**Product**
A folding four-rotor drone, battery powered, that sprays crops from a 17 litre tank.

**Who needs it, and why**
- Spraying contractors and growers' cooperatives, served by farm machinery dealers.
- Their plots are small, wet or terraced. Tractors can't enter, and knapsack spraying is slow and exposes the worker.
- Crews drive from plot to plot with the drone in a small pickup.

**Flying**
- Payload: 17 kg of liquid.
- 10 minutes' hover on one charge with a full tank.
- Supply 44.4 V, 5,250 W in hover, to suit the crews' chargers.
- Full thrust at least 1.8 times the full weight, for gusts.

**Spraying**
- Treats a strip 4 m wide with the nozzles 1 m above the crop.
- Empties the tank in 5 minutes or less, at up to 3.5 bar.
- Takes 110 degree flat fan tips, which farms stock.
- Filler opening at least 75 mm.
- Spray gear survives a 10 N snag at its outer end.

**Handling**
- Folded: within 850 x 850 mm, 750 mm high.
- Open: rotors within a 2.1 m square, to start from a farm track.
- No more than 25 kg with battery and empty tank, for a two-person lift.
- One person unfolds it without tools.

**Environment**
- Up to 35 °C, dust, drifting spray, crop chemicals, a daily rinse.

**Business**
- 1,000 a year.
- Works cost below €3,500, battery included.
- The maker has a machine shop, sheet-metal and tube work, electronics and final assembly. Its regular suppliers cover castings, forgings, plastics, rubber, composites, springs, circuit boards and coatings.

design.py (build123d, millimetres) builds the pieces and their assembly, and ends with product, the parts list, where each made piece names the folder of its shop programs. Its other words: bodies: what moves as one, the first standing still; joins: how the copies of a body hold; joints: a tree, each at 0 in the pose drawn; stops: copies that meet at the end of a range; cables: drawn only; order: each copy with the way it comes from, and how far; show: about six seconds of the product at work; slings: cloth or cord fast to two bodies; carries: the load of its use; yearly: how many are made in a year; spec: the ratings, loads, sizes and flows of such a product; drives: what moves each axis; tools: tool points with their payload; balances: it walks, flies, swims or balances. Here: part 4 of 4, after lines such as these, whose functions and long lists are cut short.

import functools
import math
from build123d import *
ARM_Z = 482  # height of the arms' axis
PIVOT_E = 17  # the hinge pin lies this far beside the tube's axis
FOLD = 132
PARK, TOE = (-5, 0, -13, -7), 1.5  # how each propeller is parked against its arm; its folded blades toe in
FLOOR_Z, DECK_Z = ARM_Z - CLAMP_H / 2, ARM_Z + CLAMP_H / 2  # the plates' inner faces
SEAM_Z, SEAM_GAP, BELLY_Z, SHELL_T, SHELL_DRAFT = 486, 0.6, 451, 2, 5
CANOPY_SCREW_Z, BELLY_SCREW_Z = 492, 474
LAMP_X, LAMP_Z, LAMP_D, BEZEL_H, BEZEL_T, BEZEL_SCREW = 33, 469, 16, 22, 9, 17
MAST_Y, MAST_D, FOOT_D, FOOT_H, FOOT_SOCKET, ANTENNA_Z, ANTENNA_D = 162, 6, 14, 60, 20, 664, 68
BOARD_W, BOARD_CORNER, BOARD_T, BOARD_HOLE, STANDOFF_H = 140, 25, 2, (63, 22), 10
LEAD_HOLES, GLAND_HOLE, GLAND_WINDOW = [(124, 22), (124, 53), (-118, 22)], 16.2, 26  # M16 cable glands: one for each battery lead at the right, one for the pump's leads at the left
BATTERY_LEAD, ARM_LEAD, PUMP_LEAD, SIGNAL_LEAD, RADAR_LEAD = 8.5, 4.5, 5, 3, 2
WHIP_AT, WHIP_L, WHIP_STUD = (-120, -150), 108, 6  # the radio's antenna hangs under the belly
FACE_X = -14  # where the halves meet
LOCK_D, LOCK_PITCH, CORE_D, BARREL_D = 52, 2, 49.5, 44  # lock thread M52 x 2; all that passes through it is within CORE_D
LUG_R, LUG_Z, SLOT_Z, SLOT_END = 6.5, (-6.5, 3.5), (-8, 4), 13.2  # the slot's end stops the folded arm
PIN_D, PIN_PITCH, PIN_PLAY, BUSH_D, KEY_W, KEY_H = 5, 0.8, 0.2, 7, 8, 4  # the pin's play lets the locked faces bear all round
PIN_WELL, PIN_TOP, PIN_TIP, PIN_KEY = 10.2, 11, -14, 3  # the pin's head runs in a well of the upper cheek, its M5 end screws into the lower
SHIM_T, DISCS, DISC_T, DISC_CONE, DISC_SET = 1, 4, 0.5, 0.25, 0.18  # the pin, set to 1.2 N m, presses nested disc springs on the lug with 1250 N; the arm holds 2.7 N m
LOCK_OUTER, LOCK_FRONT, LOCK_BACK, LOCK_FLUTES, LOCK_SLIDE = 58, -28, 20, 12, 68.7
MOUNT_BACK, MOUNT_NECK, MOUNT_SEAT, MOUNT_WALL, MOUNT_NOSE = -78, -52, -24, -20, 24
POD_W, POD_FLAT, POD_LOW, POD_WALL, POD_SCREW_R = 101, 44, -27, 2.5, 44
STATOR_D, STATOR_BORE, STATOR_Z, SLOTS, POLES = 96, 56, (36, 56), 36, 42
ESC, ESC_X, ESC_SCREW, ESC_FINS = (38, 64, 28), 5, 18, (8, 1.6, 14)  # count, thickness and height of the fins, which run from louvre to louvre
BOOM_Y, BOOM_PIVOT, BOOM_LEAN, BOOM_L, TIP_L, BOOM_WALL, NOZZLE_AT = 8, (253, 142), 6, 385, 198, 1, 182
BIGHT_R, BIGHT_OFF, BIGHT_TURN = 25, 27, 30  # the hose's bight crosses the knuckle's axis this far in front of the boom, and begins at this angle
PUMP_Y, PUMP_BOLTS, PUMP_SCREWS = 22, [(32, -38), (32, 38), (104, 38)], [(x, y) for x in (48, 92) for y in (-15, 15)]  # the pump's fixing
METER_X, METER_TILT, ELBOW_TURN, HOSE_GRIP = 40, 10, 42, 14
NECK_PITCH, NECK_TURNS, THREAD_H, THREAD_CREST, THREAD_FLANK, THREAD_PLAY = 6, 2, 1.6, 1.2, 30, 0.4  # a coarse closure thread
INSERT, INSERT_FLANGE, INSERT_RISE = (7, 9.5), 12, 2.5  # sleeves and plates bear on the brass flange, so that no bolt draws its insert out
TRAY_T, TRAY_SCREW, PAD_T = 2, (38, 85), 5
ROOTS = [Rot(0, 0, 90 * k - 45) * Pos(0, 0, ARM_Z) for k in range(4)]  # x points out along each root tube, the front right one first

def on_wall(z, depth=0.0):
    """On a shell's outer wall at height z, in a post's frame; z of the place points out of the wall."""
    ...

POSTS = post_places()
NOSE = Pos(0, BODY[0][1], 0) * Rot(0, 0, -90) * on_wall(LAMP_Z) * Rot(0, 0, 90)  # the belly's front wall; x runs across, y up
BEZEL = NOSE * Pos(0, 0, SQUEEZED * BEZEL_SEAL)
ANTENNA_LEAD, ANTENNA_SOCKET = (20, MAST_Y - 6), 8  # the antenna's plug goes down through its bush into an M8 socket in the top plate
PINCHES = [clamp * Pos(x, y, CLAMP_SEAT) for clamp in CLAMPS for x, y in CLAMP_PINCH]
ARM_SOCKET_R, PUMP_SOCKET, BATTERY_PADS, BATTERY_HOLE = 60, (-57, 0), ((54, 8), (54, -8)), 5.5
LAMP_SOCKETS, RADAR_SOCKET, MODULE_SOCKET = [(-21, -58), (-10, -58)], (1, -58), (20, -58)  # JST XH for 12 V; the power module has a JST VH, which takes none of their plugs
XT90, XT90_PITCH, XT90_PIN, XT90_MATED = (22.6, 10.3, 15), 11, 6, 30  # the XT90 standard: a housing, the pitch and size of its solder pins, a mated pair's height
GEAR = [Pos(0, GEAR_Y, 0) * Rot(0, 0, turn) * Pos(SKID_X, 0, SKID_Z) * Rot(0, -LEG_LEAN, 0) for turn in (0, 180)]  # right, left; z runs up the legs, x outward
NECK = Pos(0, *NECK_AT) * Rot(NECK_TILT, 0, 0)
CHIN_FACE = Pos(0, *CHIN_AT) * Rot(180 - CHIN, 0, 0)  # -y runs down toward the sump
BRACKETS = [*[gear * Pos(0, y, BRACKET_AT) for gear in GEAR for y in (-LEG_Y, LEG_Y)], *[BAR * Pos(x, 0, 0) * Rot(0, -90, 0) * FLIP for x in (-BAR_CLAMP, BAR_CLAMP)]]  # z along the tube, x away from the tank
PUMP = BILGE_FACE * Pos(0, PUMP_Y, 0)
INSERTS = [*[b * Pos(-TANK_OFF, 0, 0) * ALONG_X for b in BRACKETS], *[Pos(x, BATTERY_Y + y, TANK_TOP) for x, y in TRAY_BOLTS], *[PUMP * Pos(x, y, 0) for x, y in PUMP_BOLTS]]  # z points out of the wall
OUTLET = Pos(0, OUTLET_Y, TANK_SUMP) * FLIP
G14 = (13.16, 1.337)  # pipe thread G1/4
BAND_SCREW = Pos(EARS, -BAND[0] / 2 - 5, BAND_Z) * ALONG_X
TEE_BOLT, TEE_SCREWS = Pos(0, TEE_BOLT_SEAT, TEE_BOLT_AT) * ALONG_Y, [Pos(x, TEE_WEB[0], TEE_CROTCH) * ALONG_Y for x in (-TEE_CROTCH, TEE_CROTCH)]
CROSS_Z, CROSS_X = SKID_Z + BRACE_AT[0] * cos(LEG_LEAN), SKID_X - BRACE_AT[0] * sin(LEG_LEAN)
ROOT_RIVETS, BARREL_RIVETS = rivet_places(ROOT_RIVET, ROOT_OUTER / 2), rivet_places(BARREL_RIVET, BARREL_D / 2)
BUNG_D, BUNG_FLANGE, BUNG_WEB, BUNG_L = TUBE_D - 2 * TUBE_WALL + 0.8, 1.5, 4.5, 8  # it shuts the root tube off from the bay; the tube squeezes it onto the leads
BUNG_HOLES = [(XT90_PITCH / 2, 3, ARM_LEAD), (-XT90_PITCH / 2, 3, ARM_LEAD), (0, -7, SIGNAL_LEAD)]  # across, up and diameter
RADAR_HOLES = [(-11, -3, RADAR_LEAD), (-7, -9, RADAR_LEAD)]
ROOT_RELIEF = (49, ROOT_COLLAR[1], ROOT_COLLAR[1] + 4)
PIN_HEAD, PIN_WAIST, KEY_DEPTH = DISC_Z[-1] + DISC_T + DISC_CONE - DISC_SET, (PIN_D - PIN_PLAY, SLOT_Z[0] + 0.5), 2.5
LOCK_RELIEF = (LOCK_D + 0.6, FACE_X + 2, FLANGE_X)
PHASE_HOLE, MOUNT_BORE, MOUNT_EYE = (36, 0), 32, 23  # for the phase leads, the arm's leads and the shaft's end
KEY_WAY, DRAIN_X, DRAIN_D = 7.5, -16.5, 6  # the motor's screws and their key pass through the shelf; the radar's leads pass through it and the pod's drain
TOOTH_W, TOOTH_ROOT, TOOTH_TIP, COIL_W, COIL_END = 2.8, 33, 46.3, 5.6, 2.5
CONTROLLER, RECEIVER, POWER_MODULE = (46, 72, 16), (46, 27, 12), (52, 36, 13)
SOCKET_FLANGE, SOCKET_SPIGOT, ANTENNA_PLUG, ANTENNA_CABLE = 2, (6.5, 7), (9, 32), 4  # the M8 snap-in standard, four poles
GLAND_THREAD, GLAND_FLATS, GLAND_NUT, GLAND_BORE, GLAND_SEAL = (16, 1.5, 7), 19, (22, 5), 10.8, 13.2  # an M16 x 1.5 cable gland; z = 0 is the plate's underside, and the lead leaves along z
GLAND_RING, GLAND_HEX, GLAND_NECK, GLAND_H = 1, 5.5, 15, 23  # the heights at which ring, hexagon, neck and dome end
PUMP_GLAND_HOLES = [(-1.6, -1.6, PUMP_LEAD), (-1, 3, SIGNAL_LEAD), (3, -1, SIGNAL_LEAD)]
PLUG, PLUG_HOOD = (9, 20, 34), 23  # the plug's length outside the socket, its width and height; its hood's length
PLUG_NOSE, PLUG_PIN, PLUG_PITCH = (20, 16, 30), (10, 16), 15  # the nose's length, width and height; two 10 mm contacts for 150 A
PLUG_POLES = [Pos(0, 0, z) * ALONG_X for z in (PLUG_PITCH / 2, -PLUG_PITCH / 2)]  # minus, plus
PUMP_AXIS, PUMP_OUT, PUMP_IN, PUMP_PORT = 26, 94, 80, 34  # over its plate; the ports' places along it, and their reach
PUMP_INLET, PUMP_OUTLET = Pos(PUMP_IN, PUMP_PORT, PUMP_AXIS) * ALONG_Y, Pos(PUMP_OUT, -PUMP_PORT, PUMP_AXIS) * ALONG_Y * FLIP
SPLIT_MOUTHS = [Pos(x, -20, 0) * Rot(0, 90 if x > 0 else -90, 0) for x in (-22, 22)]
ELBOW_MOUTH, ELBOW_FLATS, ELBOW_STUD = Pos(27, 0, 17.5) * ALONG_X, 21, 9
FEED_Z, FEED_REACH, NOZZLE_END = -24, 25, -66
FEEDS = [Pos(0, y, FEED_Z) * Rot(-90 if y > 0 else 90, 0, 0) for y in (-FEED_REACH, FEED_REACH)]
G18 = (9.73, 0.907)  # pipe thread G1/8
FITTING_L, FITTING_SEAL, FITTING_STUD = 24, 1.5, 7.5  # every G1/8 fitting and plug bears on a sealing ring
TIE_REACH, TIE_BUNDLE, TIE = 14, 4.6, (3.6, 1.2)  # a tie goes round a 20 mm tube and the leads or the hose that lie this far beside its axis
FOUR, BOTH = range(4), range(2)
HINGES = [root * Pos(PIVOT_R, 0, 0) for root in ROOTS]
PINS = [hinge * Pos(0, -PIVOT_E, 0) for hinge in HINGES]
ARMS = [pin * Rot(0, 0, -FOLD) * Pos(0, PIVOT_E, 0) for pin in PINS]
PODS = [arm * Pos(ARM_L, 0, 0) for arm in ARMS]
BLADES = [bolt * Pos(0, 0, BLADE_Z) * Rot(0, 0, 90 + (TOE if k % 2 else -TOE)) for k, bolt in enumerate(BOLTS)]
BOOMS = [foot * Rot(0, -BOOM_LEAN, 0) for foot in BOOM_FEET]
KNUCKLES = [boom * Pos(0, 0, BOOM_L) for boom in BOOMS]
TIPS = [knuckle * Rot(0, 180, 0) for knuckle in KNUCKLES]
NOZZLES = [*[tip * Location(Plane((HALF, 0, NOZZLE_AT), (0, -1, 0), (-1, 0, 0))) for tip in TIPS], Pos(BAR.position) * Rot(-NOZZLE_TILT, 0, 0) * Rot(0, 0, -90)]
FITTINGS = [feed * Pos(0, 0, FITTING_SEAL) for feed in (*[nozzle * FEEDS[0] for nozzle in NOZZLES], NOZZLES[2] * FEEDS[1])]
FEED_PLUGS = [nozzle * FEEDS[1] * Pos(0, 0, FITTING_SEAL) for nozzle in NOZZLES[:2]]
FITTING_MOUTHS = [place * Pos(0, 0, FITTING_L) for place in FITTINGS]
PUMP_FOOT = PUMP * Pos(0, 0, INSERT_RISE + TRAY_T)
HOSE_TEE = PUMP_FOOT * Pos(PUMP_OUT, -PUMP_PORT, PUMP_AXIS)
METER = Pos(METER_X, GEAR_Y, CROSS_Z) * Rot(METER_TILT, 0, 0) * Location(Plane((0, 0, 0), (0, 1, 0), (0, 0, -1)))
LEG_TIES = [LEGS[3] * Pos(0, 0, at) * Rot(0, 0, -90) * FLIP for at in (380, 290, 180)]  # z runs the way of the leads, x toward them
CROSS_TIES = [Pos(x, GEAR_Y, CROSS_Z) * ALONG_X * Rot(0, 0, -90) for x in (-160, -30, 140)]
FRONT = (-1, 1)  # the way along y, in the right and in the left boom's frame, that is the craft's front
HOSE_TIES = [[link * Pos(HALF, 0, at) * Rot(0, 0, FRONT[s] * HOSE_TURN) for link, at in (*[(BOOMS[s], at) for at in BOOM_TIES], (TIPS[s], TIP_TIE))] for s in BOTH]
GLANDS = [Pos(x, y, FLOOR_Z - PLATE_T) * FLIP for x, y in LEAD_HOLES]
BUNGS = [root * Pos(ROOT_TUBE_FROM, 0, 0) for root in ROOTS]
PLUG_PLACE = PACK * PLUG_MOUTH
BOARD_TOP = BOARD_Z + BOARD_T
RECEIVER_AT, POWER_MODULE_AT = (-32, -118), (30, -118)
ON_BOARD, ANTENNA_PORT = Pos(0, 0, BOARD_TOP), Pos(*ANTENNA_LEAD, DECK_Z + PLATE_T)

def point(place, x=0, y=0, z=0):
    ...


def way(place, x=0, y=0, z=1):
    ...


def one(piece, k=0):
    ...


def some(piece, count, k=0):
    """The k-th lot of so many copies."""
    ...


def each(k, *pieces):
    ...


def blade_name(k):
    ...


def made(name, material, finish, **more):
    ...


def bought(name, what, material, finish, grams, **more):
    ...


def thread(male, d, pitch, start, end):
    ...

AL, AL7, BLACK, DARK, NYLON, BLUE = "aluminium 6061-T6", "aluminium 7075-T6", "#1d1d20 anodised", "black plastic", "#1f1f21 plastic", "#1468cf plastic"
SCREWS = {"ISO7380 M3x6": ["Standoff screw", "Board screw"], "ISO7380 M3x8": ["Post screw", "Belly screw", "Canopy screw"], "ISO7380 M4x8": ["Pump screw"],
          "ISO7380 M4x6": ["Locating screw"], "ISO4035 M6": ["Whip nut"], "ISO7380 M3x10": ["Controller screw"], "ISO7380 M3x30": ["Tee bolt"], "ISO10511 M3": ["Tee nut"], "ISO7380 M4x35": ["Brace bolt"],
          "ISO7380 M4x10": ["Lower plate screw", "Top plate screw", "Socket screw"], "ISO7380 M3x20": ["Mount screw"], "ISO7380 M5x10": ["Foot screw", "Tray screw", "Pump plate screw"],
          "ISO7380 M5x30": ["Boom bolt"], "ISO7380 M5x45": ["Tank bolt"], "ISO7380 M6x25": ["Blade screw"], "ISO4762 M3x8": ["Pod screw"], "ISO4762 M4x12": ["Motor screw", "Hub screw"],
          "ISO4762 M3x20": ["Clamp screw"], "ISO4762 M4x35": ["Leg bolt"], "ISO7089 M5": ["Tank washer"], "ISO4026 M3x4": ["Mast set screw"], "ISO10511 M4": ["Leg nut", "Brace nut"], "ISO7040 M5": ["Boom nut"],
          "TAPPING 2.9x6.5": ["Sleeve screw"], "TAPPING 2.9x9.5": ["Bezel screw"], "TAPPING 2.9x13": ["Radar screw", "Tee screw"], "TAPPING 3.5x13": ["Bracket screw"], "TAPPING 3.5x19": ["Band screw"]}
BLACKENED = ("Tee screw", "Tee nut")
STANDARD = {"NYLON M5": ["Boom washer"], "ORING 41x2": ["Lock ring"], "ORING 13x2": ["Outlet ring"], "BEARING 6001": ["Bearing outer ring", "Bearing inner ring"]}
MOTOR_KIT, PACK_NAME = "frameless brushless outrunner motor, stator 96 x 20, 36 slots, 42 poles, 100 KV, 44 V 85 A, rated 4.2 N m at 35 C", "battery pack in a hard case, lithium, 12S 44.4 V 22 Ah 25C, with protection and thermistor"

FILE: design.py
PUMP_NAME, NOZZLE_NAME = "brushless diaphragm pump 48 V 60 W, 5 l/min, 3.5 bar, IP67, with controller and PWM input", "spray nozzle with 20 mm clip, diaphragm drip valve, bayonet cap and 110 degree flat fan tip"
ELBOW_NAME, TEE_NAME, FITTING_NAME = "push-in elbow G1/4, 12 mm tube, 10 bar", "push-in tee with stem, 8 mm tube, 10 bar", "push-in fitting G1/8, 8 mm tube, straight, 10 bar"
SOCKET_NAME = "panel socket M8, four poles, snap-in, IP67, with its nut"
GLAND_NAME, PLUG_NAME = "nylon screw gland M16 x 1.5, IP68, with flat ring and locknut, its seal drawn shut on the lead", "anti-spark battery plug, two poles, 10 mm contacts, keyed and latching, 150 A, 350 A for seconds, with hood for 6 AWG leads"
METER_NAME, RIVET_NAME = "turbine flow meter 5 V with strainer and 20 mm clip, 12 mm push-in ports", "blind rivet 4 x 8, dome, aluminium, grip 3 to 5"

PIECES = dict([
    *[made(name, AL, BLACK) for name in ("Shell post", "Mast foot", "Root tube", "Arm tube", "Motor base", "Motor bell", "Prop bridge", "Leg", "Leg socket",
                                         "Skid", "Brace", "Upper brace", "Cross tube", "Spray bar", "Boom tube", "Boom tip tube", "Pump plate")],
    *[made(name, AL7, BLACK) for name in ("Lower plate", "Top plate", "Mast", "Prop hub")],
    made("Arm clamp", "aluminium A380", "aluminium"), made("Motor mount", "aluminium A380", "#1d1d20 paint"),
    *[made(name, "PA6-GF30", NYLON) for name in ("Lamp bezel", "Pod cover", "Tee", "Tank bracket", "Neck band", "Boom bracket", "Boom tongue", "Boom fork")],
    made("Hinge root", AL7, BLACK, threads=[thread(True, LOCK_D, LOCK_PITCH, (FACE_X, 0, 0), (ROOT_RELIEF[2], 0, 0))]),
    made("Hinge barrel", AL7, BLACK, threads=[thread(False, PIN_D, PIN_PITCH, (0, -PIVOT_E, SLOT_Z[0]), (0, -PIVOT_E, PIN_TIP - 1))]),
    made("Lock sleeve", AL7, BLACK, threads=[thread(False, LOCK_D, LOCK_PITCH, (LOCK_FRONT, 0, 0), (LOCK_RELIEF[1], 0, 0))]),
    made("Canopy", "ASA", BLUE), made("Belly", "ASA", BLUE), made("Power board", "FR4", "black plastic"), made("Root collar", "rubber EPDM", "black rubber"),
    *[made(name, "rubber EPDM", "black rubber") for name in ("Bezel gasket", "Mast bush", "Lead bush", "Shelf bush", "Tube bung", "Radar bung")],
    made("Bearing spacer", AL, "aluminium"), made("Bolt sleeve", AL, "aluminium"), made("Motor shaft", "stainless steel 420", "stainless steel"), made("Flux ring", "mild steel S235", "black paint"),
    made("Blade sleeve", "stainless steel 303", "stainless steel"), made("Blade washer", "acetal (POM)", DARK), made("Battery tray", "aluminium 5052-H32", "aluminium"),
    made("Hinge pin", "stainless steel 420", "stainless steel", threads=[thread(True, PIN_D, PIN_PITCH, (0, 0, PIN_TIP), (0, 0, PIN_WAIST[1]))]),
    *[bought(f"Blade {hand}", f"folding propeller blade 33 x 12 inch {hand}, 10 mm pivot, one of a balanced pair", "carbon-filled nylon PA66-CF30", "#4b4b4a plastic", 110) for hand in ("CW", "CCW")],
    made("Skid sleeve", "foam", "black foam"), made("Battery pad", "foam", "black foam"), made("Controller pad", "foam", "black foam"), made("Floor gasket", "foam", "black foam"),
    made("Tank", "HDPE", "#f1f1f3 plastic"), made("Tank outlet", "HDPE", DARK), made("Filler cap", "HDPE", DARK),
    made("Cap gasket", "rubber EPDM", "black rubber"), bought("Cap tether", "webbing retaining strap 14 mm with eyelet and ring", "webbing", "#333335 fabric", 3, flexible=True),
    *[(name, {"bought": size, "material": "stainless steel 304", "finish": "blackened steel" if name in BLACKENED else "stainless steel"}) for size, names in SCREWS.items() for name in names],
    *[(name, {"bought": size}) for size, names in STANDARD.items() for name in names],
    *[bought(name, RIVET_NAME, "aluminium AlMg3.5", "aluminium", 0.7, set=True) for name in ("Root rivet", "Barrel rivet", "Mount rivet")],
    bought("Plate washer", "heavy washer DIN 7349 M5, 5.3 x 15 x 2", "stainless steel 304", "stainless steel", 2.4),
    bought("Hinge bush", "wrapped composite bush 5 x 7 x 10", "mild steel strip with sintered bronze and PTFE lining", "tin-plated steel", 1.4),
    bought("Friction washer", "phenolic friction washer 7.1 x 12.5 x 1.5", "bakelite", "#4a2f1d plastic", 0.17), bought("Hinge shim", "hardened shim washer 5.2 x 10 x 1", "stainless steel 420", "stainless steel", 0.44),
    bought("Disc spring", "disc spring DIN 2093 A, 10 x 5.2 x 0.5, 325 N", "stainless spring steel", "stainless steel", 0.22, flexible=True),
    bought("Wave washer", "wave washer 27.6 x 23 x 0.3, free height 3, 40 N at 1.4", "stainless spring steel", "stainless steel", 0.43, flexible=True),
    bought("Tank insert", "flanged brass heat-set insert M5 x 12, knurled, for a 7 mm hole", "brass", "brass", 3.5, threads=[thread(False, 5, 0.8, (0, 0, INSERT_RISE), (0, 0, -INSERT[1]))]),
    *[bought(name, "EPDM T-section seal 5 x 3.4, self-adhesive, cut from the roll", "rubber EPDM", "black rubber", grams) for name, grams in (("End seal", 2.4), ("Side seal", 2.6))],
    bought("Shaft circlip", "shaft circlip DIN 471 12 x 1, groove 11.5 x 1.1", "spring steel", "blackened spring steel", 0.5),
    bought("Standoff", "threaded brass pillar M3 x 10, hexagon, tapped through", "brass", "nickel", 1.6, threads=[thread(False, 3, 0.5, (0, 0, 0), (0, 0, STANDOFF_H))]),
    bought("Vent valve", "silicone breather and relief valve with a 30 mm hood, for a 12 mm hole: air in at 5 mbar, out at 50 mbar", "silicone rubber", "black rubber", 3),
    bought("Cable tie", "cable tie 3.6 x 140, nylon, 180 N", "PA6", DARK, 0.5, flexible=True),
    bought("Sealing washer", "EPDM sealing washer 3 x 6 x 0.8", "rubber", "black rubber", 0.03),
    bought("Gland body", GLAND_NAME, "PA6", DARK, 3.3, threads=[thread(True, *GLAND_THREAD[:2], (0, 0, GLAND_RING), (0, 0, -GLAND_THREAD[2]))]), bought("Gland dome", GLAND_NAME, "PA6", DARK, 2.1),
    bought("Gland locknut", GLAND_NAME, "PA6", DARK, 1.3, threads=[thread(False, *GLAND_THREAD[:2], (0, 0, 0), (0, 0, GLAND_NUT[1]))]),
    bought("Gland ring", GLAND_NAME, "rubber", "black rubber", 0.1), bought("Gland seal", GLAND_NAME, "rubber", "black rubber", 1.4),
    bought("Gland insert", "multi-hole sealing insert for an M16 gland, leads of 5, 3 and 3 mm", "rubber", "black rubber", 1.8),
    bought("Stator core", MOTOR_KIT, "electrical steel", "dark grey steel", 375), bought("Stator winding", MOTOR_KIT, "copper", "copper", 197),
    bought("Magnet ring", MOTOR_KIT, "neodymium", "nickel", 131),
    bought("Motor controller", "brushless speed controller 12S 80 A, 120 A peak, sensorless, potted in a finned aluminium case, IP67", "aluminium", "#3c3d40 anodised", 95,
           threads=[thread(False, 3, 0.5, (0, y, 0), (0, y, 7)) for y in (-ESC_SCREW, ESC_SCREW)]),
    bought("Pod light", "LED navigation light 5 V 0.5 W, sealed", "PC", "#1fa868 plastic", 3),
    bought("Radar", "radar altimeter 24 GHz 12 V 1.5 W, IP67, CAN bus", "ABS", DARK, 85),
    bought("Flight controller", "flight controller module 5 V 3 W with gyroscopes, accelerometers and barometer", "aluminium", "#3c3d40 anodised", 87),
    bought("Whip antenna", "whip antenna 2.4 GHz, 108 mm, with M6 bulkhead stud and lead", "TPU", DARK, 9, threads=[thread(True, WHIP_STUD, 1, (0, 0, 0), (0, 0, 9))]),
    bought("Receiver", "radio receiver and video link module 2.4 GHz 5 V 2 W, with camera socket", "ABS", DARK, 18), bought("Power module", "power module 12S to 5 V 3 A with voltage sensor and fuse", "aluminium", BLACK, 40),
    bought("Antenna", "satellite antenna with compass 5 V 0.4 W, CAN bus", "ABS", "#3b3338 plastic", 45), bought("Antenna plug", "moulded plug M8, four poles, snap-in, keyed, IP67", "TPU", DARK, 3),
    bought("Antenna socket", SOCKET_NAME, "brass", "nickel", 4, threads=[thread(True, ANTENNA_SOCKET, 0.5, (0, 0, 0), (0, 0, -8))]),
    bought("Antenna socket nut", SOCKET_NAME, "brass", "nickel", 0.8, threads=[thread(False, ANTENNA_SOCKET, 0.5, (0, 0, 0), (0, 0, 2.5))]),
    bought("Arm socket", "XT90 board socket, two poles, keyed, 45 A, 90 A peak", "PA6", "#e8c220 plastic", 7), bought("Arm plug", "XT90 cable plug, two poles, keyed, 45 A, 90 A peak", "PA6", "#e8c220 plastic", 7),
    bought("Lamp", "LED lamp 12 V 1 W, 16 mm, sealed", "PC", "#f4f2e8 plastic", 5), bought("Camera", "camera module 5 V 1 W, 16 mm, sealed", "aluminium", DARK, 8),
    bought("Battery", PACK_NAME, "ABS", DARK, 5900), *[bought(f"Battery {side} side", PACK_NAME, "aluminium", "#a9a9ad paint", 50) for side in ("right", "left")],
    bought("Battery plug", PLUG_NAME, "PA6", "#e39a2b plastic", 48), bought("Plug hood", PLUG_NAME, "PA6", DARK, 9),
    bought("Battery strap", "hook-and-loop strap 34 x 700", "fabric", "#26272c fabric", 18, flexible=True),
    bought("Pump", PUMP_NAME, "PA6", DARK, 368, threads=[thread(False, 4, 0.7, (x, y, 0), (x, y, 9)) for x, y in PUMP_SCREWS]), bought("Pump heat sink", PUMP_NAME, "aluminium", "#c9a53c anodised", 20),
    bought("Hose tee", TEE_NAME, "pbt", DARK, 11), bought("Hose tee collar", TEE_NAME, "pom", "#2457d6 plastic", 0.6),
    bought("Elbow stud", ELBOW_NAME, "brass", "brass", 21, threads=[thread(True, *G14, (0, 0, 0), (0, 0, -ELBOW_STUD))]), bought("Elbow body", ELBOW_NAME, "pbt", DARK, 13), bought("Elbow collar", ELBOW_NAME, "pom", "#2457d6 plastic", 0.8),
    bought("Flow meter", METER_NAME, "pom", DARK, 35), bought("Meter collar", METER_NAME, "pom", "#2457d6 plastic", 0.8),
    bought("Nozzle body", NOZZLE_NAME, "pom", DARK, 42, threads=[thread(False, *G18, point(place), point(place, z=-8)) for place in FEEDS]),
    bought("Nozzle cap", NOZZLE_NAME, "pom", "#17a36e plastic", 7), bought("Nozzle tip", NOZZLE_NAME, "pom", "#ee7a2c plastic", 1.5),
    bought("Hose fitting", FITTING_NAME, "brass", "brass", 17, threads=[thread(True, *G18, (0, 0, 0), (0, 0, -FITTING_STUD))]), bought("Fitting collar", FITTING_NAME, "pom", "#2457d6 plastic", 0.6),
    *[bought(name, f"polyurethane hose {d} x {inside}, 10 bar", "TPU", "#e4dfd0 plastic", grams, flexible=True, tube=d) for name, d, inside, grams in
      (("Tank hose", 12, 8, 8), ("Suction hose", 12, 8, 11), ("Pressure hose", 8, 5.5, 9))],
    bought("Pump collar", PUMP_NAME, "pom", "#2457d6 plastic", 0.8), *[bought(name, "ribbed end plug for tube 20 x 1.5", "LDPE", DARK, 1.2) for name in ("Bar plug", "Skid plug")],
    bought("Fitting seal", "nylon sealing ring G1/8, 10 x 14 x 1.5", "PA6", "white plastic", 0.13), bought("Feed plug", "screw plug G1/8", "pom", DARK, 3, threads=[thread(True, *G18, (0, 0, 0), (0, 0, -FITTING_STUD))]),
])

CORNERS, SIDES = ("front right", "rear right", "rear left", "front left"), ("right", "left")
ARM, LOCK, ROTOR = ([f"{corner} {what}" for corner in CORNERS] for what in ("arm", "lock", "rotor"))
BLADE_JOINT = [f"{corner} blade {letter}" for corner in CORNERS for letter in "AB"]
BOOM, TIP = ([f"{side} {what}" for side in SIDES] for what in ("boom", "boom tip"))
NOZZLE_PARTS, RADAR_PARTS = ("Nozzle body", "Nozzle cap", "Nozzle tip"), ["Radar-1", *some("Radar screw", 2)]
BUNG_NAMES, GLAND_SEALS = ["Radar bung-1", *some("Tube bung", 3)], [*some("Gland seal", 2), "Gland insert-1"]
HOSE_TIE_NAMES = [some("Cable tie", 3, 2 + s) for s in BOTH]  # two on the boom, one on its tip

OPEN, SPREAD, LOCK_TURNS = {name: FOLD for name in ARM}, 90 + TOE, 6

BODIES = {"frame": ["Lower plate-1"]}
JOINTS, STOPS, JOINS = [], [], []  # every machine screw without a lock nut goes in with thread locker


def join(how, *pairs):
    JOINS.extend([a, b, how] for a, b in pairs)


def hinge(name, on, place, axis, limits=None, between=(), **more):
    """A hinge that moves the body of its own name; the same two copies meet at both ends of its range."""
    JOINTS.append({"name": name, "type": "hinge", "on": on, "moves": name, "at": point(place), "axis": way(place, *axis), **({"range": limits} if limits else {}), **more})
    STOPS.extend({"joint": name, "at": end, "between": list(between)} for end in limits or ())


for k in FOUR:
    BODIES[ARM[k]] = [*each(k, "Hinge barrel", "Hinge pin", "Lock ring", "Arm tube", "Motor mount", "Mount rivet", "Motor base", "Stator core", "Stator winding", "Bearing spacer", "Pod cover", "Motor controller", "Pod light"),
                      *[name for piece in ("Barrel rivet", "Mount screw", "Bearing outer ring", "Controller screw") for name in some(piece, 2, k)], *some("Motor screw", 4, k), *some("Pod screw", 4, k), *[*RADAR_PARTS, "Shelf bush-1"] * (k == 0)]
    BODIES[LOCK[k]] = each(k, "Lock sleeve")
    BODIES[ROTOR[k]] = [*each(k, "Motor bell", "Motor shaft", "Shaft circlip", "Flux ring", "Magnet ring", "Prop hub", "Prop bridge"), *some("Hub screw", 4, k), *some("Blade washer", 4, k),
                        *[name for piece in ("Bearing inner ring", "Blade sleeve", "Wave washer", "Blade screw") for name in some(piece, 2, k)]]
    hinge(ARM[k], "frame", PINS[k], (0, 0, 1), [0, FOLD], each(k, "Hinge barrel", "Hinge root"), holds_by=[some("Disc spring", DISCS, k)[-1], one("Hinge pin", k)], **({"after": {ARM[0]: FOLD}} if k == 3 else {}))
    JOINTS.append({"name": LOCK[k], "type": "turn-slide", "on": ARM[k], "moves": LOCK[k], "at": point(ARMS[k], LOCK_SLIDE), "axis": way(ARMS[k], -1, 0, 0), "range": [0, LOCK_SLIDE], "after": OPEN})
    hinge(ROTOR[k], ARM[k], PODS[k], (0, 0, 1), after={**OPEN, BLADE_JOINT[2 * k]: SPREAD, BLADE_JOINT[2 * k + 1]: SPREAD})
    for b, turn in ((2 * k, 1), (2 * k + 1, -1)):
        BODIES[BLADE_JOINT[b]] = [blade_name(b)]
        hinge(BLADE_JOINT[b], ROTOR[k], BLADES[b], (0, 0, turn), [0, 2 * SPREAD], (blade_name(b), one("Prop hub", k)), after=OPEN, holds_by=[one("Blade washer", 2 * b), blade_name(b)])
    join("clamp", *[(name, one("Root tube", k)) for name in some("Arm clamp", 2, k)], each(k, "Motor mount", "Arm tube"))
    join("glue", each(k, "Hinge root", "Root tube"), each(k, "Hinge barrel", "Arm tube"), each(k, "Stator core", "Motor base"), each(k, "Flux ring", "Motor bell"), each(k, "Magnet ring", "Flux ring"), each(k, "Pod light", "Pod cover"),
         each(k, "Friction washer", "Hinge root"))
    join("solder", (one("Arm socket", k), "Power board-1"))
    join("press", each(k, "Arm plug", "Arm socket"))  # held by the sprung contacts
    # collars and skid sleeves are stretched on, and the bearings are a light push fit between shoulders, spacer and circlip
    join("press", each(k, "Root collar", "Root tube"), (BUNG_NAMES[k], one("Root tube", k)), each(k, "Hinge bush", "Hinge root"), each(k, "Motor shaft", "Motor bell"), (one("Skid sleeve", k), one("Skid", k // 2)),
         *[(name, one("Motor base", k)) for name in some("Bearing outer ring", 2, k)], *[(name, one("Motor shaft", k)) for name in some("Bearing inner ring", 2, k)])
    join("snap", each(k, "Shaft circlip", "Motor shaft"))
    join("clamp", each(k, "Tank bracket", "Leg"))

for s in BOTH:
    BODIES[BOOM[s]] = [one("Boom tongue", 2 * s), *each(s, "Boom tube", "Boom fork"), *each(2 * s + 1, "Boom bolt", "Boom nut"), *some("Boom washer", 2, 2 * s + 1), *HOSE_TIE_NAMES[s][:2]]
    BODIES[TIP[s]] = [one("Boom tongue", 2 * s + 1), *each(s, "Boom tip tube", *NOZZLE_PARTS, "Hose fitting", "Fitting seal", "Fitting collar", "Feed plug"), one("Fitting seal", len(FITTINGS) + s), HOSE_TIE_NAMES[s][2]]
    hinge(BOOM[s], "frame", BOOMS[s], (0, 1, 0), [0, 90 + BOOM_LEAN], (one("Boom tongue", 2 * s), one("Boom bracket", s)), after=OPEN, holds_by=[one("Boom washer", 4 * s), one("Boom tongue", 2 * s)])
    hinge(TIP[s], BOOM[s], KNUCKLES[s], (0, 1, 0), [0, 180], (one("Boom tongue", 2 * s + 1), one("Boom fork", s)), after={**OPEN, BOOM[s]: 90 + BOOM_LEAN}, holds_by=[one("Boom washer", 4 * s + 2), one("Boom tongue", 2 * s + 1)])
    join("glue", (one("Boom tongue", 2 * s), one("Boom tube", s)), each(s, "Boom fork", "Boom tube"), (one("Boom tongue", 2 * s + 1), one("Boom tip tube", s)))
    tees, (near, far), (low, high) = some("Tee", 7, s), some("Leg", 2, s), each(s, "Brace", "Upper brace")
    held = [(one("Skid", s), near), (one("Skid", s), far), (near, low), (near, high), (far, low), (far, high), (low, "Cross tube-1")]
    join("clamp", *[(tee, name) for tee, tubes in zip(tees, held) for name in tubes], each(s, "Nozzle body", "Boom tip tube"), (one("Tank bracket", 4 + s), "Spray bar-1"))
    join("tie", *zip(HOSE_TIE_NAMES[s], each(s, "Boom tube", "Boom tube", "Boom tip tube")))
    join("glue", (one("Lamp", s), "Lamp bezel-1"), *[(one(name, s), "Belly-1") for name in ("End seal", "Side seal", "Floor gasket")])
    join("tie", (one("Battery strap", s), "Battery tray-1"), (one("Battery strap", s), "Battery-1"))

join("weld", ("Tank outlet-1", "Tank-1"))  # a spin weld
join("glue", ("Camera-1", "Lamp bezel-1"), ("Controller pad-1", "Power board-1"), ("Flight controller-1", "Controller pad-1"), ("Receiver-1", "Lower plate-1"), ("Power module-1", "Lower plate-1"),
     ("Antenna-1", "Mast-1"), ("Battery pad-1", "Battery tray-1"))  # pads and modules by adhesive tape
join("clamp", ("Nozzle body-3", "Spray bar-1"), ("Flow meter-1", "Cross tube-1"), ("Neck band-1", "Tank-1"))
HOSES = {"Tank hose-1": ("Elbow body-1", "Flow meter-1"), "Suction hose-1": ("Flow meter-1", "Pump-1"), "Pressure hose-1": ("Hose tee-1", "Hose fitting-4")}
join("press", *[(name, end) for name, ends in HOSES.items() for end in ends])  # held by the fittings' collets, sealed by their O-rings
join("press", *[(name, "Spray bar-1") for name in some("Bar plug", 2)], *[(name, one("Skid", s)) for s in BOTH for name in some("Skid plug", 2, s)])
join("snap", ("Cap gasket-1", "Filler cap-1"), ("Vent valve-1", "Filler cap-1"), ("Battery plug-1", "Battery-1"))
join("press", ("Gland insert-1", "Gland body-3"), ("Shelf bush-1", "Motor mount-1"))  # rubber, squeezed in their seats
join("press", ("Mast bush-1", "Mast foot-1"), ("Lead bush-1", "Canopy-1"))  # rubber, squeezed in the canopy's holes
join("press", *[(name, "Tank-1") for name in some("Tank insert", len(INSERTS))])  # melted into the moulded sockets, and held by their knurls
join("press", ("Hose tee-1", "Pump-1"), ("Antenna plug-1", "Antenna socket-1"))  # held by the port's collet, and by the sprung contacts
join("tie", *[(name, "Leg-4" if k < len(LEG_TIES) else "Cross tube-1") for k, name in enumerate(some("Cable tie", 6))])

BODIES["cap"] = ["Filler cap-1", "Cap gasket-1", "Vent valve-1"]
JOINTS.append({"name": "cap", "type": "screw", "on": "frame", "moves": "cap", "at": point(NECK), "axis": way(NECK), "pitch": NECK_PITCH, "range": [0, 360 * (NECK_TURNS + 1)], "comes_out": True})

WORLD = Pos(0, 0, 0)


def put(names, place=None, travel=30, side=(0, 0, 1), **more):
    """A step of assembly: these copies come from that side of the place."""
    return {"put": [names] if isinstance(names, str) else list(names), **({"from": way(place, *side), "travel": travel} if place else {}), **more}


def singly(piece, places, travel=20, first=0):
    return [put(one(piece, first + k), place, travel) for k, place in enumerate(places)]


def group(name, steps, place, travel, side=(0, 0, 1), **more):
    return [{"group": name, "steps": steps}, put("@" + name, place, travel, side, **more)]


UP, DOWN, OUT, BACK, LEFT, RIGHT = (0, 0, 1), (0, 0, -1), (1, 0, 0), (-1, 0, 0), (0, -1, 0), (0, 1, 0)


def tank_bolts(ks, place):
    return [put([one(piece, k) for k in ks], place, 50, OUT) for piece in ("Tank washer", "Tank bolt")]


def bracket_steps(k):
    """The sleeve finds the bracket's place on its tube; then the screws are tightened."""
    return [put(one("Bolt sleeve", k), BRACKETS[k], 50, OUT), put(one("Sleeve screw", k), BRACKETS[k], 12, LEFT), put(some("Bracket screw", 2, k), BRACKETS[k], 20, OUT)]


def fitting_steps(k):
    return [put(one("Fitting seal", k), FITTINGS[k], 12), put(each(k, "Hose fitting", "Fitting collar"), FITTINGS[k], 12)]

def tank_steps():
    bar = [put("Spray bar-1"), put(each(2, *NOZZLE_PARTS), WORLD, 70, OUT), put("Tank bracket-5", WORLD, 30, BACK), put("Tank bracket-6", WORLD, 30, OUT),
           *bracket_steps(4), *bracket_steps(5), put("Bar plug-1", WORLD, 15, OUT), put("Bar plug-2", WORLD, 15, BACK)]
    pump = [put(["Pump-1", "Pump heat sink-1", "Pump collar-1"]), put("Pump plate-1", PUMP, 20, DOWN), put(some("Pump screw", 4), PUMP, 15, DOWN)]
    cap = [put("Filler cap-1"), put("Cap gasket-1", NECK, 25, DOWN), put("Vent valve-1", NECK, 25)]
    return [put("Tank-1"), *singly("Tank insert", INSERTS), put("Tank outlet-1", OUTLET), put("Neck band-1", NECK, 40),
            *group("cap", cap, NECK, 24, lead=NECK_PITCH, at=point(NECK)), put("Cap tether-1", in_place="tied"), put("Band screw-1", NECK * BAND_SCREW),
            put("Battery tray-1", WORLD), put(some("Plate washer", 4), WORLD), put(some("Tray screw", 4), WORLD), put("Battery pad-1", WORLD), put("Outlet ring-1", OUTLET, 8),
            put(["Elbow stud-1", "Elbow body-1", "Elbow collar-1"], OUTLET, 12),
            *group("pump", pump, PUMP, 30), put(some("Plate washer", 7)[4:], PUMP, 70), put(some("Pump plate screw", 3), PUMP, 15), put(["Hose tee-1", *some("Hose tee collar", 2)], WORLD, 20, LEFT),
            *group("spray bar", bar, CHIN_FACE, 30), *tank_bolts((4, 5), BRACKETS[4]), *fitting_steps(2), *fitting_steps(3)]


def tee_bolts(tees, place, heads):
    """The bolts and screws of these tees from the side of their heads."""
    return [put([one("Tee bolt", t) for t in tees], place, 35, heads), put([name for t in tees for name in some("Tee screw", len(TEE_SCREWS), t)], place, 30, heads)]


def ladder_steps(s):
    """One side of the landing gear: the rungs go between the legs, and the skid through the tees at their feet."""
    gear, tees = GEAR[s], some("Tee", 7, s)

    def leg_steps(k):
        foot, low, high = tees[k % 2], *tees[2 + 2 * (k % 2):][:2]
        return [put(one("Leg", k)), put(one("Tank bracket", k), gear, 240), *bracket_steps(k), put(one("Leg socket", k), gear, 45), put(one("Leg bolt", k), gear, 40, RIGHT), put(one("Leg nut", k), gear, 12, LEFT),
                put(high, gear, 125, DOWN), put(low, gear, 75, DOWN), put(foot, gear, 35, DOWN)]

    lower = [put(one("Brace", s)), put(tees[6], gear, 80, RIGHT)]
    upper = [put(one("Upper brace", s)), put(one("Boom bracket", s), gear, 100, RIGHT), put(one("Brace bolt", s), gear, 40, DOWN), put(one("Brace nut", s), gear, 35)]
    return [*leg_steps(2 * s), *group(f"{SIDES[s]} lower brace", lower, gear, 35, RIGHT), *group(f"{SIDES[s]} upper brace", upper, gear, 35, RIGHT), *group(f"{SIDES[s]} second leg", leg_steps(2 * s + 1), gear, 35, RIGHT),
            put(one("Skid", s), gear, 350, RIGHT), *tee_bolts(range(7 * s, 7 * s + 6), gear, OUT), put(some("Tee nut", 7, s)[:6], gear, 8, BACK),
            *[put(one(piece, 2 * s + k), gear, travel, side) for piece, travel in (("Skid sleeve", 170), ("Skid plug", 15)) for k, side in enumerate((LEFT, RIGHT))]]


def gear_steps():
    bolts = [tank_bolts((2 * s, 2 * s + 1), GEAR[s]) for s in BOTH]
    cross = [put("Cross tube-1"), put(["Flow meter-1", *some("Meter collar", 2)], WORLD, 230, OUT)]
    return [*group("left ladder", ladder_steps(1), WORLD, 80, BACK), *bolts[1], *group("cross tube", cross, WORLD, 30, OUT), *group("right ladder", ladder_steps(0), WORLD, 80, OUT), *bolts[0],
            *tee_bolts((6, 13), WORLD, DOWN), *[put(one("Tee nut", t), path=[[0, 0, 8], [x, 0, 0], [0, -200, 0]]) for t, x in ((6, -12), (13, 12))], put(list(HOSES), in_place="threaded")]


def shell_screws(piece, z, first_washer):
    places = [post * on_wall(z) for post in POSTS]
    return [*singly("Sealing washer", places, 5, first_washer), *singly(piece, places, 12)]


def body_steps():
    belly = [put("Belly-1"), put("Bezel gasket-1", NOSE), put("Lamp bezel-1", NOSE), put(some("Bezel screw", 2), NOSE, 12, DOWN), put([*some("Lamp", 2), "Camera-1"], NOSE),
             put("Whip antenna-1", WORLD, 15, DOWN), put(["Whip nut-1", *some("Floor gasket", 2)], WORLD, 40)]
    glands = [put([*some("Gland body", 3), *some("Gland ring", 3)], WORLD, 12, DOWN), put(some("Gland locknut", 3), WORLD, 10), put(GLAND_SEALS, WORLD, 15, DOWN), put(some("Gland dome", 3), WORLD, 20, DOWN)]
    floor = [put("Lower plate-1"), *glands, put([*some("Arm clamp", 8), *some("Shell post", 8), *some("Standoff", 4), "Receiver-1", "Power module-1"], WORLD),
             put([*some("Lower plate screw", 16), *some("Post screw", 8), *some("Standoff screw", 4)], WORLD, 15, DOWN), *group("board", [put("Power board-1"), put(some("Arm socket", 4), WORLD)], WORLD, 50),
             put(some("Board screw", 4), WORLD), put("Controller pad-1", WORLD, 50), put("Flight controller-1", WORLD, 50)]
    steps = [*group("belly", belly, WORLD, 30), *group("floor", floor, WORLD, 50), put(some("Socket screw", 8), WORLD), *shell_screws("Belly screw", BELLY_SCREW_Z, 0),
             put([*some("End seal", 2), *some("Side seal", 2)], in_place="threaded")]
    for k in FOUR:
        root = [put(one("Root tube", k)), put(one("Hinge root", k), ROOTS[k], 60, OUT), *singly("Root rivet", [HINGES[k] * at for at in ROOT_RIVETS], 15, 2 * k),
                put(one("Root collar", k), ROOTS[k], 130, BACK), put(one("Hinge bush", k), WORLD), put(one("Friction washer", k), WORLD, 30, DOWN)]
        steps += group(f"{CORNERS[k]} root", root, ROOTS[k], 125, OUT)
    return [*steps, put(some("Locating screw", 4), WORLD), put(some("Clamp screw", len(PINCHES)), WORLD, 40)]


def canopy_steps():
    """The bungs go over the arms' leads and into the tubes, and the leads are plugged in, before top plate and canopy close the bay; the antenna is plugged in from outside."""
    bungs = [put(name, path=[[12 * v for v in way(root, *BACK)], [0, 0, 60]]) for name, root in zip(BUNG_NAMES, ROOTS)]
    top = [put("Top plate-1"), put("Mast foot-1", WORLD), put("Foot screw-1", WORLD, 15, DOWN), put("Antenna socket-1", WORLD), put("Antenna socket nut-1", WORLD, 15, DOWN)]
    return [*bungs, put(some("Arm plug", 4), WORLD), *group("top", top, WORLD, 30), put(some("Top plate screw", 16), WORLD),
            put("Canopy-1", WORLD, 100), *shell_screws("Canopy screw", CANOPY_SCREW_Z, len(POSTS)), put(["Mast bush-1", "Lead bush-1"], WORLD, 60), put("Mast-1", WORLD),
            put("Mast set screw-1", WORLD, 10, RIGHT), put("Antenna-1", WORLD), put("Antenna plug-1", WORLD, 40)]


def arm_steps(k):
    name, arm = CORNERS[k], ARMS[k]
    bearing = [each(2 * k + i, "Bearing outer ring", "Bearing inner ring") for i in BOTH]
    rotor = [put(one("Motor bell", k)), put(one("Motor shaft", k), WORLD, 60), put(one("Flux ring", k), WORLD, 30, DOWN), put(one("Magnet ring", k), WORLD, 40, DOWN)]
    cover = [put(one("Pod cover", k)), put(one("Pod light", k), arm, 10, BACK)]
    pod = [put(one("Motor base", k)), put(bearing[1], WORLD, 35, DOWN), put(each(k, "Stator core", "Stator winding"), WORLD), *group(f"{name} bell", rotor, WORLD, 45),
           put(one("Bearing spacer", k), WORLD, 29, DOWN), put(bearing[0], WORLD, 15, DOWN), put(one("Shaft circlip", k), WORLD, 10, DOWN), put(one("Motor mount", k), WORLD, 20, DOWN), put(some("Motor screw", 4, k), WORLD, 55, DOWN),
           *[put("Shelf bush-1", WORLD, 10, DOWN)] * (k == 0), put(one("Motor controller", k), arm, 70, OUT), put(some("Controller screw", 2, k), WORLD, 15, DOWN), *group(f"{name} cover", cover, WORLD, 55, DOWN), put(some("Pod screw", 4, k), WORLD, 60, DOWN)]
    pod += [put(RADAR_PARTS[0], WORLD, 15, DOWN), put(RADAR_PARTS[1:], WORLD, 25, DOWN)] * (k == 0)
    outer = [put(one("Hinge barrel", k)), put(one("Lock ring", k), arm, 95, OUT), put(one("Lock sleeve", k), arm, 70, OUT), put(one("Arm tube", k), arm, 90, OUT), *singly("Barrel rivet", [arm * at for at in BARREL_RIVETS], 15, 2 * k),
             *group(f"{name} pod", pod, arm, 65, OUT), put(one("Mount rivet", k), WORLD, 15, DOWN), put(some("Mount screw", 2, k), WORLD)]
    return [*group(f"{name} outer arm", outer, arm, 40, RIGHT), *[put(piece, WORLD, 45) for piece in (one("Hinge shim", k), *some("Disc spring", DISCS, k), one("Hinge pin", k))]]  # shim, springs and pin go down the well


def boom_steps(s):
    boom, root, knuckle = BOOMS[s], 2 * s, 2 * s + 1
    tip = [put(one("Boom tip tube", s)), put(one("Boom tongue", knuckle), boom), put(each(s, *NOZZLE_PARTS), boom, 40, DOWN), *fitting_steps(s),
           put(one("Fitting seal", len(FITTINGS) + s), FEED_PLUGS[s], 12), put(one("Feed plug", s), FEED_PLUGS[s], 12)]
    bolts = {j: [put(one("Boom bolt", j), boom, 40, RIGHT), put(one("Boom nut", j), boom, 12, LEFT)] for j in (root, knuckle)}
    inner = [put(one("Boom tube", s)), put(one("Boom tongue", root), boom, 30, DOWN), put(one("Boom fork", s), boom), *group(f"{SIDES[s]} tip", tip, boom, 30, BACK),
             put(some("Boom washer", 2, knuckle), boom, 25), *bolts[knuckle], put(one("Boom washer", 2 * root), boom, 15, LEFT), put(one("Boom washer", 2 * root + 1), boom, 15, RIGHT)]
    return [*group(f"{SIDES[s]} spray boom", inner, boom, 25, OUT), *bolts[root], put(HOSE_TIE_NAMES[s], in_place="tied")]


PROP_STEPS = [put(some("Prop hub", 4), WORLD), put(some("Hub screw", 16), WORLD), put([*some("Blade sleeve", 8), *some("Wave washer", 8)], WORLD), put(some("Blade washer", 16)[::2], WORLD),
              put([blade_name(b) for b in (1, 2, 5, 6)], WORLD, 40), put([blade_name(b) for b in (0, 3, 4, 7)], WORLD, 40), put(some("Blade washer", 16)[1::2], WORLD), put(some("Prop bridge", 4), WORLD), put(some("Blade screw", 8), WORLD)]
PACK_STEPS = [put(["Battery-1", "Battery right side-1", "Battery left side-1"], WORLD, 260, RIGHT), put(some("Battery strap", 2), in_place="tied"), put(["Battery plug-1", "Plug hood-1"], WORLD, PLUG_NOSE[0] + 4, OUT)]
ORDER = [*tank_steps(), *gear_steps(), *body_steps(), put(some("Cable tie", 6), in_place="tied"), *[step for s in BOTH for step in boom_steps(s)], *[step for k in FOUR for step in arm_steps(k)],
         *canopy_steps(), *PROP_STEPS, *PACK_STEPS]


def stop(body, place, at, heading):
    """A point that a cable or hose runs through."""
    return [body, point(place, *at), way(place, *heading)]


def lead(d, colour, *stops):
    return {"d": d, "finish": colour, "through": list(stops)}


RED, SOOT, GREY, HOSE = "#c8281e rubber", "black rubber", "#3a4fb4 rubber", "#e4dfd0 plastic"


def through_bung(k, hole):
    return [stop("frame", BUNGS[k], (x, *hole[:2]), OUT) for x in (-BUNG_FLANGE, BUNG_L)]


def through_gland(k, x=0, y=0):
    """Down and out of the bay."""
    return [stop("frame", GLANDS[k], (x, y, z), UP) for z in (-GLAND_THREAD[2], GLAND_H)]


def arm_leads(k):
    """Two power leads from the power board and a signal lead from the flight controller, through hinge and tubes to the pod; three phase leads; the pod's light."""
    root, arm, pod, leads = ROOTS[k], ARM[k], PODS[k], []
    for hole, (colour, y, z) in zip(BUNG_HOLES, ((RED, 9, 3), (SOOT, 4, 5), (GREY, 8, -3))):
        if colour == GREY:
            start = [stop("frame", WORLD, (12 - 24 * (k > 1), 37 if k in (1, 2) else -37, BOARD_TOP + 10), (0, 1 if k in (1, 2) else -1, 0)), stop("frame", root, (58, -19 if k % 2 == 0 else 19, 0), OUT)]
        else:
            pin, top, r = hole[0], BOARD_TOP + XT90_MATED - ARM_Z, 3 * ARM_LEAD
            start = [stop("frame", root, (ARM_SOCKET_R, pin, top), UP), stop("frame", root, (ARM_SOCKET_R + r, pin, top + r), OUT), stop("frame", root, (ARM_SOCKET_R + 2 * r, pin, top - 1), DOWN)]
        leads.append(lead(hole[2], colour, *start, *through_bung(k, hole), stop("frame", root, (150, y, z), OUT), stop("frame", HINGES[k], (FACE_X - 2, y, z), OUT), stop(arm, ARMS[k], (FACE_X + 2, y, z), OUT),
                          stop(arm, pod, (MOUNT_SEAT - 20, y, z - 4), OUT), stop(arm, pod, (ESC_X - ESC[0] / 2, y, z / 2 - 9), OUT)))
    for y in (-5, 0, 5):
        leads.append(lead(3.5, SOOT, stop(arm, pod, (ESC_X + ESC[0] / 2, y, -10), OUT), stop(arm, pod, (39, y, 6), UP), stop(arm, pod, (PHASE_HOLE[0], y, STATOR_Z[0] - COIL_END - 1), UP)))
    return [*leads, lead(2, GREY, stop(arm, pod, (ESC_X + ESC[0] / 2, 12, -15), OUT), stop(arm, pod, (POD_W / 2 - POD_WALL - 2.7, 3, -16), OUT))]


def boom_hose(s, *start):
    """Tied along boom and tip. It comes to the boom from outboard of its pivot and crosses the knuckle's axis in a bight, so no place of the boom pulls on it."""
    tied = [stop(body, place, (TIE_REACH, 0, 0), UP) for body, place in zip((BOOM[s], BOOM[s], TIP[s]), HOSE_TIES[s])]
    bight = [stop(body, place * Pos(0, 0, side * BIGHT_R) * Rot(0, side * BIGHT_TURN, 0), (BIGHT_R, FRONT[s] * BIGHT_OFF, 0), UP) for body, place, side in ((BOOM[s], KNUCKLES[s], -1), (TIP[s], TIPS[s], 1))]
    return lead(8, HOSE, *start, *tied[:2], *bight, tied[2], stop(TIP[s], FITTING_MOUTHS[s], (0, 0, 0), DOWN))


def board_lead(d, colour, at, *stops):
    return lead(d, colour, stop("frame", WORLD, (*at, BOARD_TOP + 8), UP), *stops)


def frame(at, heading):
    return stop("frame", WORLD, at, heading)


def battery_lead(colour, k, *bow):
    """From the power board, through the gland that clamps it, and in a bow to the plug; the bow lets the plug be pulled."""
    pad, gland, r = Vector(BATTERY_PADS[1 - k]), Vector(LEAD_HOLES[k]), 26
    run = (gland - pad).normalized()
    arch = [frame((at.X, at.Y, BOARD_TOP + r), run) for at in (pad + run * r, gland - run * r)]
    hood = [stop("frame", PLUG_PLACE * PLUG_POLES[k], (0, 0, x), DOWN) for x in (PLUG[0] + PLUG_HOOD, PLUG[0])]
    return lead(BATTERY_LEAD, colour, frame((pad.X, pad.Y, BOARD_TOP), UP), *arch, frame((gland.X, gland.Y, BOARD_TOP), DOWN), *through_gland(k), *bow, *hood)


def down_the_gear(hole, out, side):
    """Through its hole in the left gland, down the front left leg past its tank bracket, and along the cross tube; out and side are a lead's place in the bundle."""
    tied = [stop("frame", place, (TIE_REACH + out, side, 0), UP) for place in LEG_TIES + CROSS_TIES[:2]]
    return [*through_gland(2, *PUMP_GLAND_HOLES[hole][:2]), *tied[:2], stop("frame", LEG_TIES[1], (TIE_REACH + out + 5, side, 46), UP), tied[2],
            frame((-208 - side, -12 - out, 112), (0.3, 0.4, -1)), *tied[3:]]


def to_the_pump(hole, out, side):
    """On past the flow meter to the pump's controller."""
    return [*down_the_gear(hole, out, side), frame((METER_X, 7 - out, CROSS_Z - 4 + side), OUT), stop("frame", CROSS_TIES[2], (TIE_REACH + out, side, 0), UP), frame((204 + side, 14 - 2 * out, 100), (0.3, 0.5, 1)),
            stop("frame", PUMP_FOOT, (0, 6 - 2 * out, PUMP_AXIS + 23), DOWN)]


def to_the_radar(hole, side):
    """Through the front right arm, and down through its pod; side parts its two leads."""
    y, z = 3 + side, -3
    return [*through_bung(0, RADAR_HOLES[hole]), stop("frame", ROOTS[0], (150, y, z), OUT), stop("frame", HINGES[0], (FACE_X - 2, y, z), OUT), stop(ARM[0], ARMS[0], (FACE_X + 2, y, z), OUT),
            stop(ARM[0], PODS[0], (MOUNT_SEAT - 20, y, z), OUT), stop(ARM[0], PODS[0], (DRAIN_X, side, -15), DOWN), stop(ARM[0], PODS[0], (DRAIN_X, side, POD_LOW - 2.5), DOWN)]


def controller_lead(d, colour, x, end, *stops):
    """From the flight controller's front (end -1) or rear (1) row of sockets."""
    return lead(d, colour, frame((x, end * CONTROLLER[1] / 2, BOARD_TOP + PAD_T + 9), (0, end, 0)), *stops)


# Supply and wiring
# 44.4 V: the 12S 22 Ah battery with its own protection, 120 A in hover with a full tank and 340 A for seconds, through the anti-spark plug and two 6 AWG leads to the varnished power board.
#   The plug has 10 mm contacts and a latch. Its hood grips the leads, and a gland clamps each, so that no pull reaches the board.
#   The plug is the only hard stop; the transmitter's stop switch cuts motors and pump through receiver and flight controller.
#   Four motors: each from an XT90 socket (45 A, 90 A peak) by two 12 AWG leads to its 80 A controller (30 A in hover, 85 A for seconds), then three phase leads (40 A in hover). No brakes, no encoders.
#   Pump, 1.4 A: from the XT30 socket behind a 4 A fuse. Its controller takes a PWM lead of its own from the flight controller, and stands still without pulses.
#   Power module: from a JST VH socket behind a 2 A fuse. No plug for 12 V fits a socket for 44.4 V.
# 12 V 0.3 A, from the board's 0.5 A converter behind a 1 A fuse: a JST XH socket for each lamp, and one for the radar through the front right arm.
# 5 V 3 A, from the power module: flight controller, which feeds receiver, satellite antenna and flow meter, and sends each motor's command. The controllers feed the pod lights.
#   The radar's height and the satellite antenna's position reach the flight controller on CAN leads, the flow meter's pulses on its own lead.
# The receiver feeds the camera.
# Each arm's leads have 60 mm of slack in the root tube for the fold, and share a braided sleeve across the hinge; they are drawn one by one
# Every lead that leaves the bay goes through a gland, a bung, a rubber bush or a sealed lamp.
# The booms' hoses are cut for the folded craft: 755 mm at the right and 840 at the left, and 14 more in each fitting. The spread booms need only 680 and 810, and 25 mm of the slack lies at each knuckle.
CABLES = [
    *[cable for k in FOUR for cable in arm_leads(k)],
    battery_lead(SOOT, 0, frame((141, 27, 409), (0.9, 0.25, -0.4)), frame((159, 33, 382), DOWN)),
    battery_lead(RED, 1, frame((144, 52, 402), (0.75, 0, -0.65)), frame((163, 48, 368), (0, -0.2, -1))),
    board_lead(PUMP_LEAD, SOOT, PUMP_SOCKET, frame((-88, 10, 494), BACK), *to_the_pump(0, -1.3, -1)),
    controller_lead(SIGNAL_LEAD, GREY, -3, 1, frame((-16, 50, 491), BACK), frame((-28, 36, 499), LEFT), frame((-46, 17, 500), BACK), frame((-92, 17, 497), BACK), *to_the_pump(1, 2.7, -0.8)),
    controller_lead(SIGNAL_LEAD, SOOT, -8, 1, frame((-18, 46, 487), BACK), frame((-28, 36, 490), LEFT), frame((-44, 21, 491), BACK), frame((-90, 23, 491), BACK), *down_the_gear(2, 0.6, 2.7), frame((5, 14, 88), (1, 0, 0.4)), stop("frame", METER, (-6, -12, -24), RIGHT)),
    lead(ANTENNA_CABLE, SOOT, frame((2, ANTENNA_D / 2 + MAST_Y, ANTENNA_Z + 7), (0.5, 1, -0.2)), frame((20, MAST_Y + 48, 640), DOWN),
         *[stop("frame", ANTENNA_PORT, (0, 0, SOCKET_FLANGE + z), DOWN) for z in (ANTENNA_PLUG[1], SOCKET_SPIGOT[1])]),
    controller_lead(3, SOOT, 4, 1, frame((14, 120, 483), RIGHT), stop("frame", ANTENNA_PORT, (0, 0, -8), UP)),
    *[board_lead(2.5, SOOT, socket, frame((x / 2 - 4, -105, 488), LEFT), stop("frame", NOSE, (x, 0, -14), UP), stop("frame", BEZEL, (x, 0, 2), UP)) for socket, x in zip(LAMP_SOCKETS, (-LAMP_X, LAMP_X))],
    lead(2.5, SOOT, frame((RECEIVER_AT[0] + 14, RECEIVER_AT[1] - RECEIVER[1] / 2, FLOOR_Z + 7), LEFT), stop("frame", NOSE, (0, 0, -14), UP), stop("frame", BEZEL, (0, 0, 2), UP)),
    lead(2, SOOT, frame((RECEIVER_AT[0] - RECEIVER[0] / 2, RECEIVER_AT[1], FLOOR_Z + 7), BACK), frame((-88, -144, FLOOR_Z + 5), (-1, -0.8, 0)), frame((-104, -151, FLOOR_Z + 5), BACK), frame((-113, -150, FLOOR_Z + 8), BACK),
         frame((*WHIP_AT, BELLY_Z + 9), DOWN)),
    board_lead(3.5, RED, MODULE_SOCKET, frame((22, -72, 490), LEFT), frame((POWER_MODULE_AT[0], POWER_MODULE_AT[1] + POWER_MODULE[1] / 2, FLOOR_Z + 7), LEFT)),
    *[lead(3, GREY, frame((x, y + size[1] / 2, FLOOR_Z + 7), RIGHT), frame((x / 2, -72, 490), RIGHT), frame((x / 8, -CONTROLLER[1] / 2, BOARD_TOP + 10), RIGHT))
      for (x, y), size in ((RECEIVER_AT, RECEIVER), ((POWER_MODULE_AT[0] + 14, POWER_MODULE_AT[1]), POWER_MODULE))],
    board_lead(RADAR_LEAD, SOOT, RADAR_SOCKET, frame((24, -72, 494), (1, -0.3, 0)), *to_the_radar(0, -1.05)),
    controller_lead(RADAR_LEAD, GREY, 8, -1, frame((32, -62, 486), (1, -0.4, 0)), *to_the_radar(1, 1.05)),
    boom_hose(0, stop("frame", HOSE_TEE * SPLIT_MOUTHS[0], (0, 0, 0), UP), frame((180, -30, 108), (1, 0, -0.5)), frame((244, -15, 96), (1, 0, 0.15)), stop(BOOM[0], HOSE_TIES[0][0], (TIE_REACH + 6, 0, -34), UP)),
    boom_hose(1, stop("frame", FITTING_MOUTHS[2], (0, 0, 0), UP), frame((-135, -160, 116), (-1, 0.8, 0)), frame((-247, -57, 134), (-0.55, 0.7, 0.45))),
]

SPUN = {name: 1080 if k % 2 else -1080 for k, name in enumerate(ROTOR)}

product = {
    "name": "Folding four-rotor crop sprayer, 17 litres",
    "yearly": 1000,
    "pieces": PIECES,
    "bodies": BODIES,
    "joins": JOINS,
    "joints": JOINTS,
    "stops": STOPS,
    "slings": [["Cap tether-1", "frame", "cap"]],
    "drives": [{"joint": ROTOR[k], "by": each(k, "Stator core", "Magnet ring"), "rated": 4.2, "peak": 8, "speed": 4100 * 6} for k in FOUR],  # direct, 0.095 N m an ampere
    "tools": [{"on": "Tank-1", "at": [0, -20, 220], "payload_kg": 17}],  # the middle of the liquid
    "balances": True,
    "cables": CABLES,
    "order": ORDER,
    "carries": [{"on": ["Tank-1"], "newtons": 170}],
    "spec": {"grams": 21200,
             "volts": 44.4, "watts": 5250, "run_hours": 0.17, "loads": [{"in": "Tank-1", "bar": 0.05}],
             "flows": [{"of": "water", "bar": 0.05, "in": point(OUTLET, z=-10), "out": point(PUMP_FOOT * PUMP_INLET, z=-18), "bore": 7.5},
                       {"of": "water", "bar": 3.5, "in": point(HOSE_TEE, y=5), "out": point(NOZZLES[2], z=NOZZLE_END - 20), "bore": 4}]},
    "show": [
        {"move": OPEN, "seconds": 1.2},
        {"move": {**{f"{name}.slide": LOCK_SLIDE - LOCK_TURNS * LOCK_PITCH for name in LOCK}, **{name: 90 + BOOM_LEAN for name in BOOM}}, "seconds": 0.8},
        {"move": {**{f"{name}.slide": LOCK_SLIDE for name in LOCK}, **{f"{name}.turn": 360 * LOCK_TURNS for name in LOCK}, **{name: SPREAD for name in BLADE_JOINT}, **{name: 180 for name in TIP}}, "seconds": 1.5},
        {"move": SPUN, "seconds": 3, "steady": True},
    ],
}
